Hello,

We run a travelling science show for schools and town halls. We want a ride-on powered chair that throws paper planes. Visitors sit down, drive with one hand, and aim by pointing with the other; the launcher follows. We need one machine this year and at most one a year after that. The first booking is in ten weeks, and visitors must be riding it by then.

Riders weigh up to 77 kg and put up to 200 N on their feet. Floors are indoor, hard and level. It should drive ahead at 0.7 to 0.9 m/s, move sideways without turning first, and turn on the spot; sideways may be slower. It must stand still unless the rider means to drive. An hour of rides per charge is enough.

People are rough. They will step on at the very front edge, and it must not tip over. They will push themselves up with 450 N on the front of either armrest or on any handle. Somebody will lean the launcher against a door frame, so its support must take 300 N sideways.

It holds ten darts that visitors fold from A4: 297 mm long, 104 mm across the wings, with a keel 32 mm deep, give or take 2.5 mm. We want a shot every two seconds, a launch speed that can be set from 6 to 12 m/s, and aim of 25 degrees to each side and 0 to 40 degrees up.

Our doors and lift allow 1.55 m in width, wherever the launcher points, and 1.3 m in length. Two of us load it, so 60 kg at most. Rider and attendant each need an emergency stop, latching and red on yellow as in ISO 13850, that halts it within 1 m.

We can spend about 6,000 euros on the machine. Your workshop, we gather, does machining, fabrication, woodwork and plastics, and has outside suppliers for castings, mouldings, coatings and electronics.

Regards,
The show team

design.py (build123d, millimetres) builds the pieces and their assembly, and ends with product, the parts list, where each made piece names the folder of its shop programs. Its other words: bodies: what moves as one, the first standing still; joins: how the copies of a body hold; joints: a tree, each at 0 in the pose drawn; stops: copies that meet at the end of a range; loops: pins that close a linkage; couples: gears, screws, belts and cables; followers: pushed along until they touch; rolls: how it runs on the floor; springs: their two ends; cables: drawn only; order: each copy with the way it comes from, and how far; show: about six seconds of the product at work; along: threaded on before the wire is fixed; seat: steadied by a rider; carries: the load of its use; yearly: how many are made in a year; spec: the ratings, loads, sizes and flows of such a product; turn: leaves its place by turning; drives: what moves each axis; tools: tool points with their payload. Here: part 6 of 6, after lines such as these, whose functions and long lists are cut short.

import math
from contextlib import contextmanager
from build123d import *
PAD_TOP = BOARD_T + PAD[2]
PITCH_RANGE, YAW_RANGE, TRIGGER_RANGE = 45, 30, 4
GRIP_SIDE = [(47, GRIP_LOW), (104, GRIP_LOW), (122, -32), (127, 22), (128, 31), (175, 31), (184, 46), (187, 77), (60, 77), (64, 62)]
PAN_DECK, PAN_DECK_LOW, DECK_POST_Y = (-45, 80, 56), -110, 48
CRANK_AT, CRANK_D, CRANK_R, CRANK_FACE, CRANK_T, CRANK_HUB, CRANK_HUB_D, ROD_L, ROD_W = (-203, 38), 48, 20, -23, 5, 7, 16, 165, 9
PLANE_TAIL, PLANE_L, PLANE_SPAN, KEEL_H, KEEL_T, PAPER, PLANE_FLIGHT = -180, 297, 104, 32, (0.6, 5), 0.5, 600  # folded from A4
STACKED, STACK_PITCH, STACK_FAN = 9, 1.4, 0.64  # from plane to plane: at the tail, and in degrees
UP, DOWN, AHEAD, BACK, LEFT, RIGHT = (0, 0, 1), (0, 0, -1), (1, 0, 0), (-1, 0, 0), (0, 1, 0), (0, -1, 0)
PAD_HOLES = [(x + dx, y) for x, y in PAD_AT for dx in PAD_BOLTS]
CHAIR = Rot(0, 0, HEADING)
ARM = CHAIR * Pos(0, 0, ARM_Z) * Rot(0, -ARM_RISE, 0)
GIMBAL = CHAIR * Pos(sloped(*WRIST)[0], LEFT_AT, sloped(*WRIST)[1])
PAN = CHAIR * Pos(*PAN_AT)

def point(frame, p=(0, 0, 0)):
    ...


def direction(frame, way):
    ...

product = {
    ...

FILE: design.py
    "show": [
        {"move": {"roll": 400}, "seconds": 1.2},
        {"move": {"grip yaw": 25, "pan": 25, "grip pitch": 40, "tilt": 20}, "seconds": 1.2},
        {"move": {"grip yaw": -10, "pan": -10, "grip pitch": 30, "tilt": 10}, "seconds": 1},
        {"move": {"trigger": TRIGGER_RANGE, "left roller": 720, "right roller": 720}, "seconds": 0.6},
        {"move": {"feeder": 90, "plane": CRANK_R + 1, "left roller": 1440, "right roller": 1440}, "seconds": 0.3, "steady": True},
        {"move": {"feeder": 180, "plane": 2.6 * CRANK_R, "left roller": 2160, "right roller": 2160}, "seconds": 0.3, "steady": True},
        {"move": {"feeder": 360, "plane": PLANE_FLIGHT, "left roller": 3600, "right roller": 3600}, "seconds": 0.6, "steady": True},
        {"move": {"stack.slide": STACK_PITCH, "stack.turn": STACK_FAN, "roll": 0, "trigger": 0, "grip yaw": 0, "pan": 0, "grip pitch": 0, "tilt": 0}, "seconds": 1.2},
    ],
    "carries": [{"on": ["Seat-1"], "newtons": 755}, {"on": ["Grip sheet-1"], "newtons": 200}],  # the rider, and the feet of one who is seated
    "seat": "Seat-1",
    "spec": {
        "grams": 43000,
        "volts": 24,
        "loads": [
            {"on": "Front pad-1", "newtons": 450, "way": list(DOWN), "at": point(ARM, (*PAD_HOLES[3], PAD_TOP))},  # a rider who pushes up on the armrest's front
            {"on": "Left grip half-1", "newtons": 450, "way": list(DOWN), "at": point(GIMBAL, (90, 0, GRIP_SIDE[-2][1]))},  # and on the grip
            {"on": "Pan deck-1", "newtons": 300, "way": direction(CHAIR, RIGHT), "at": point(PAN, (0, PAN_DECK[2], PAN_DECK_LOW))},  # twice the wheels' peak push, sideways against a door frame
        ],
    },
}
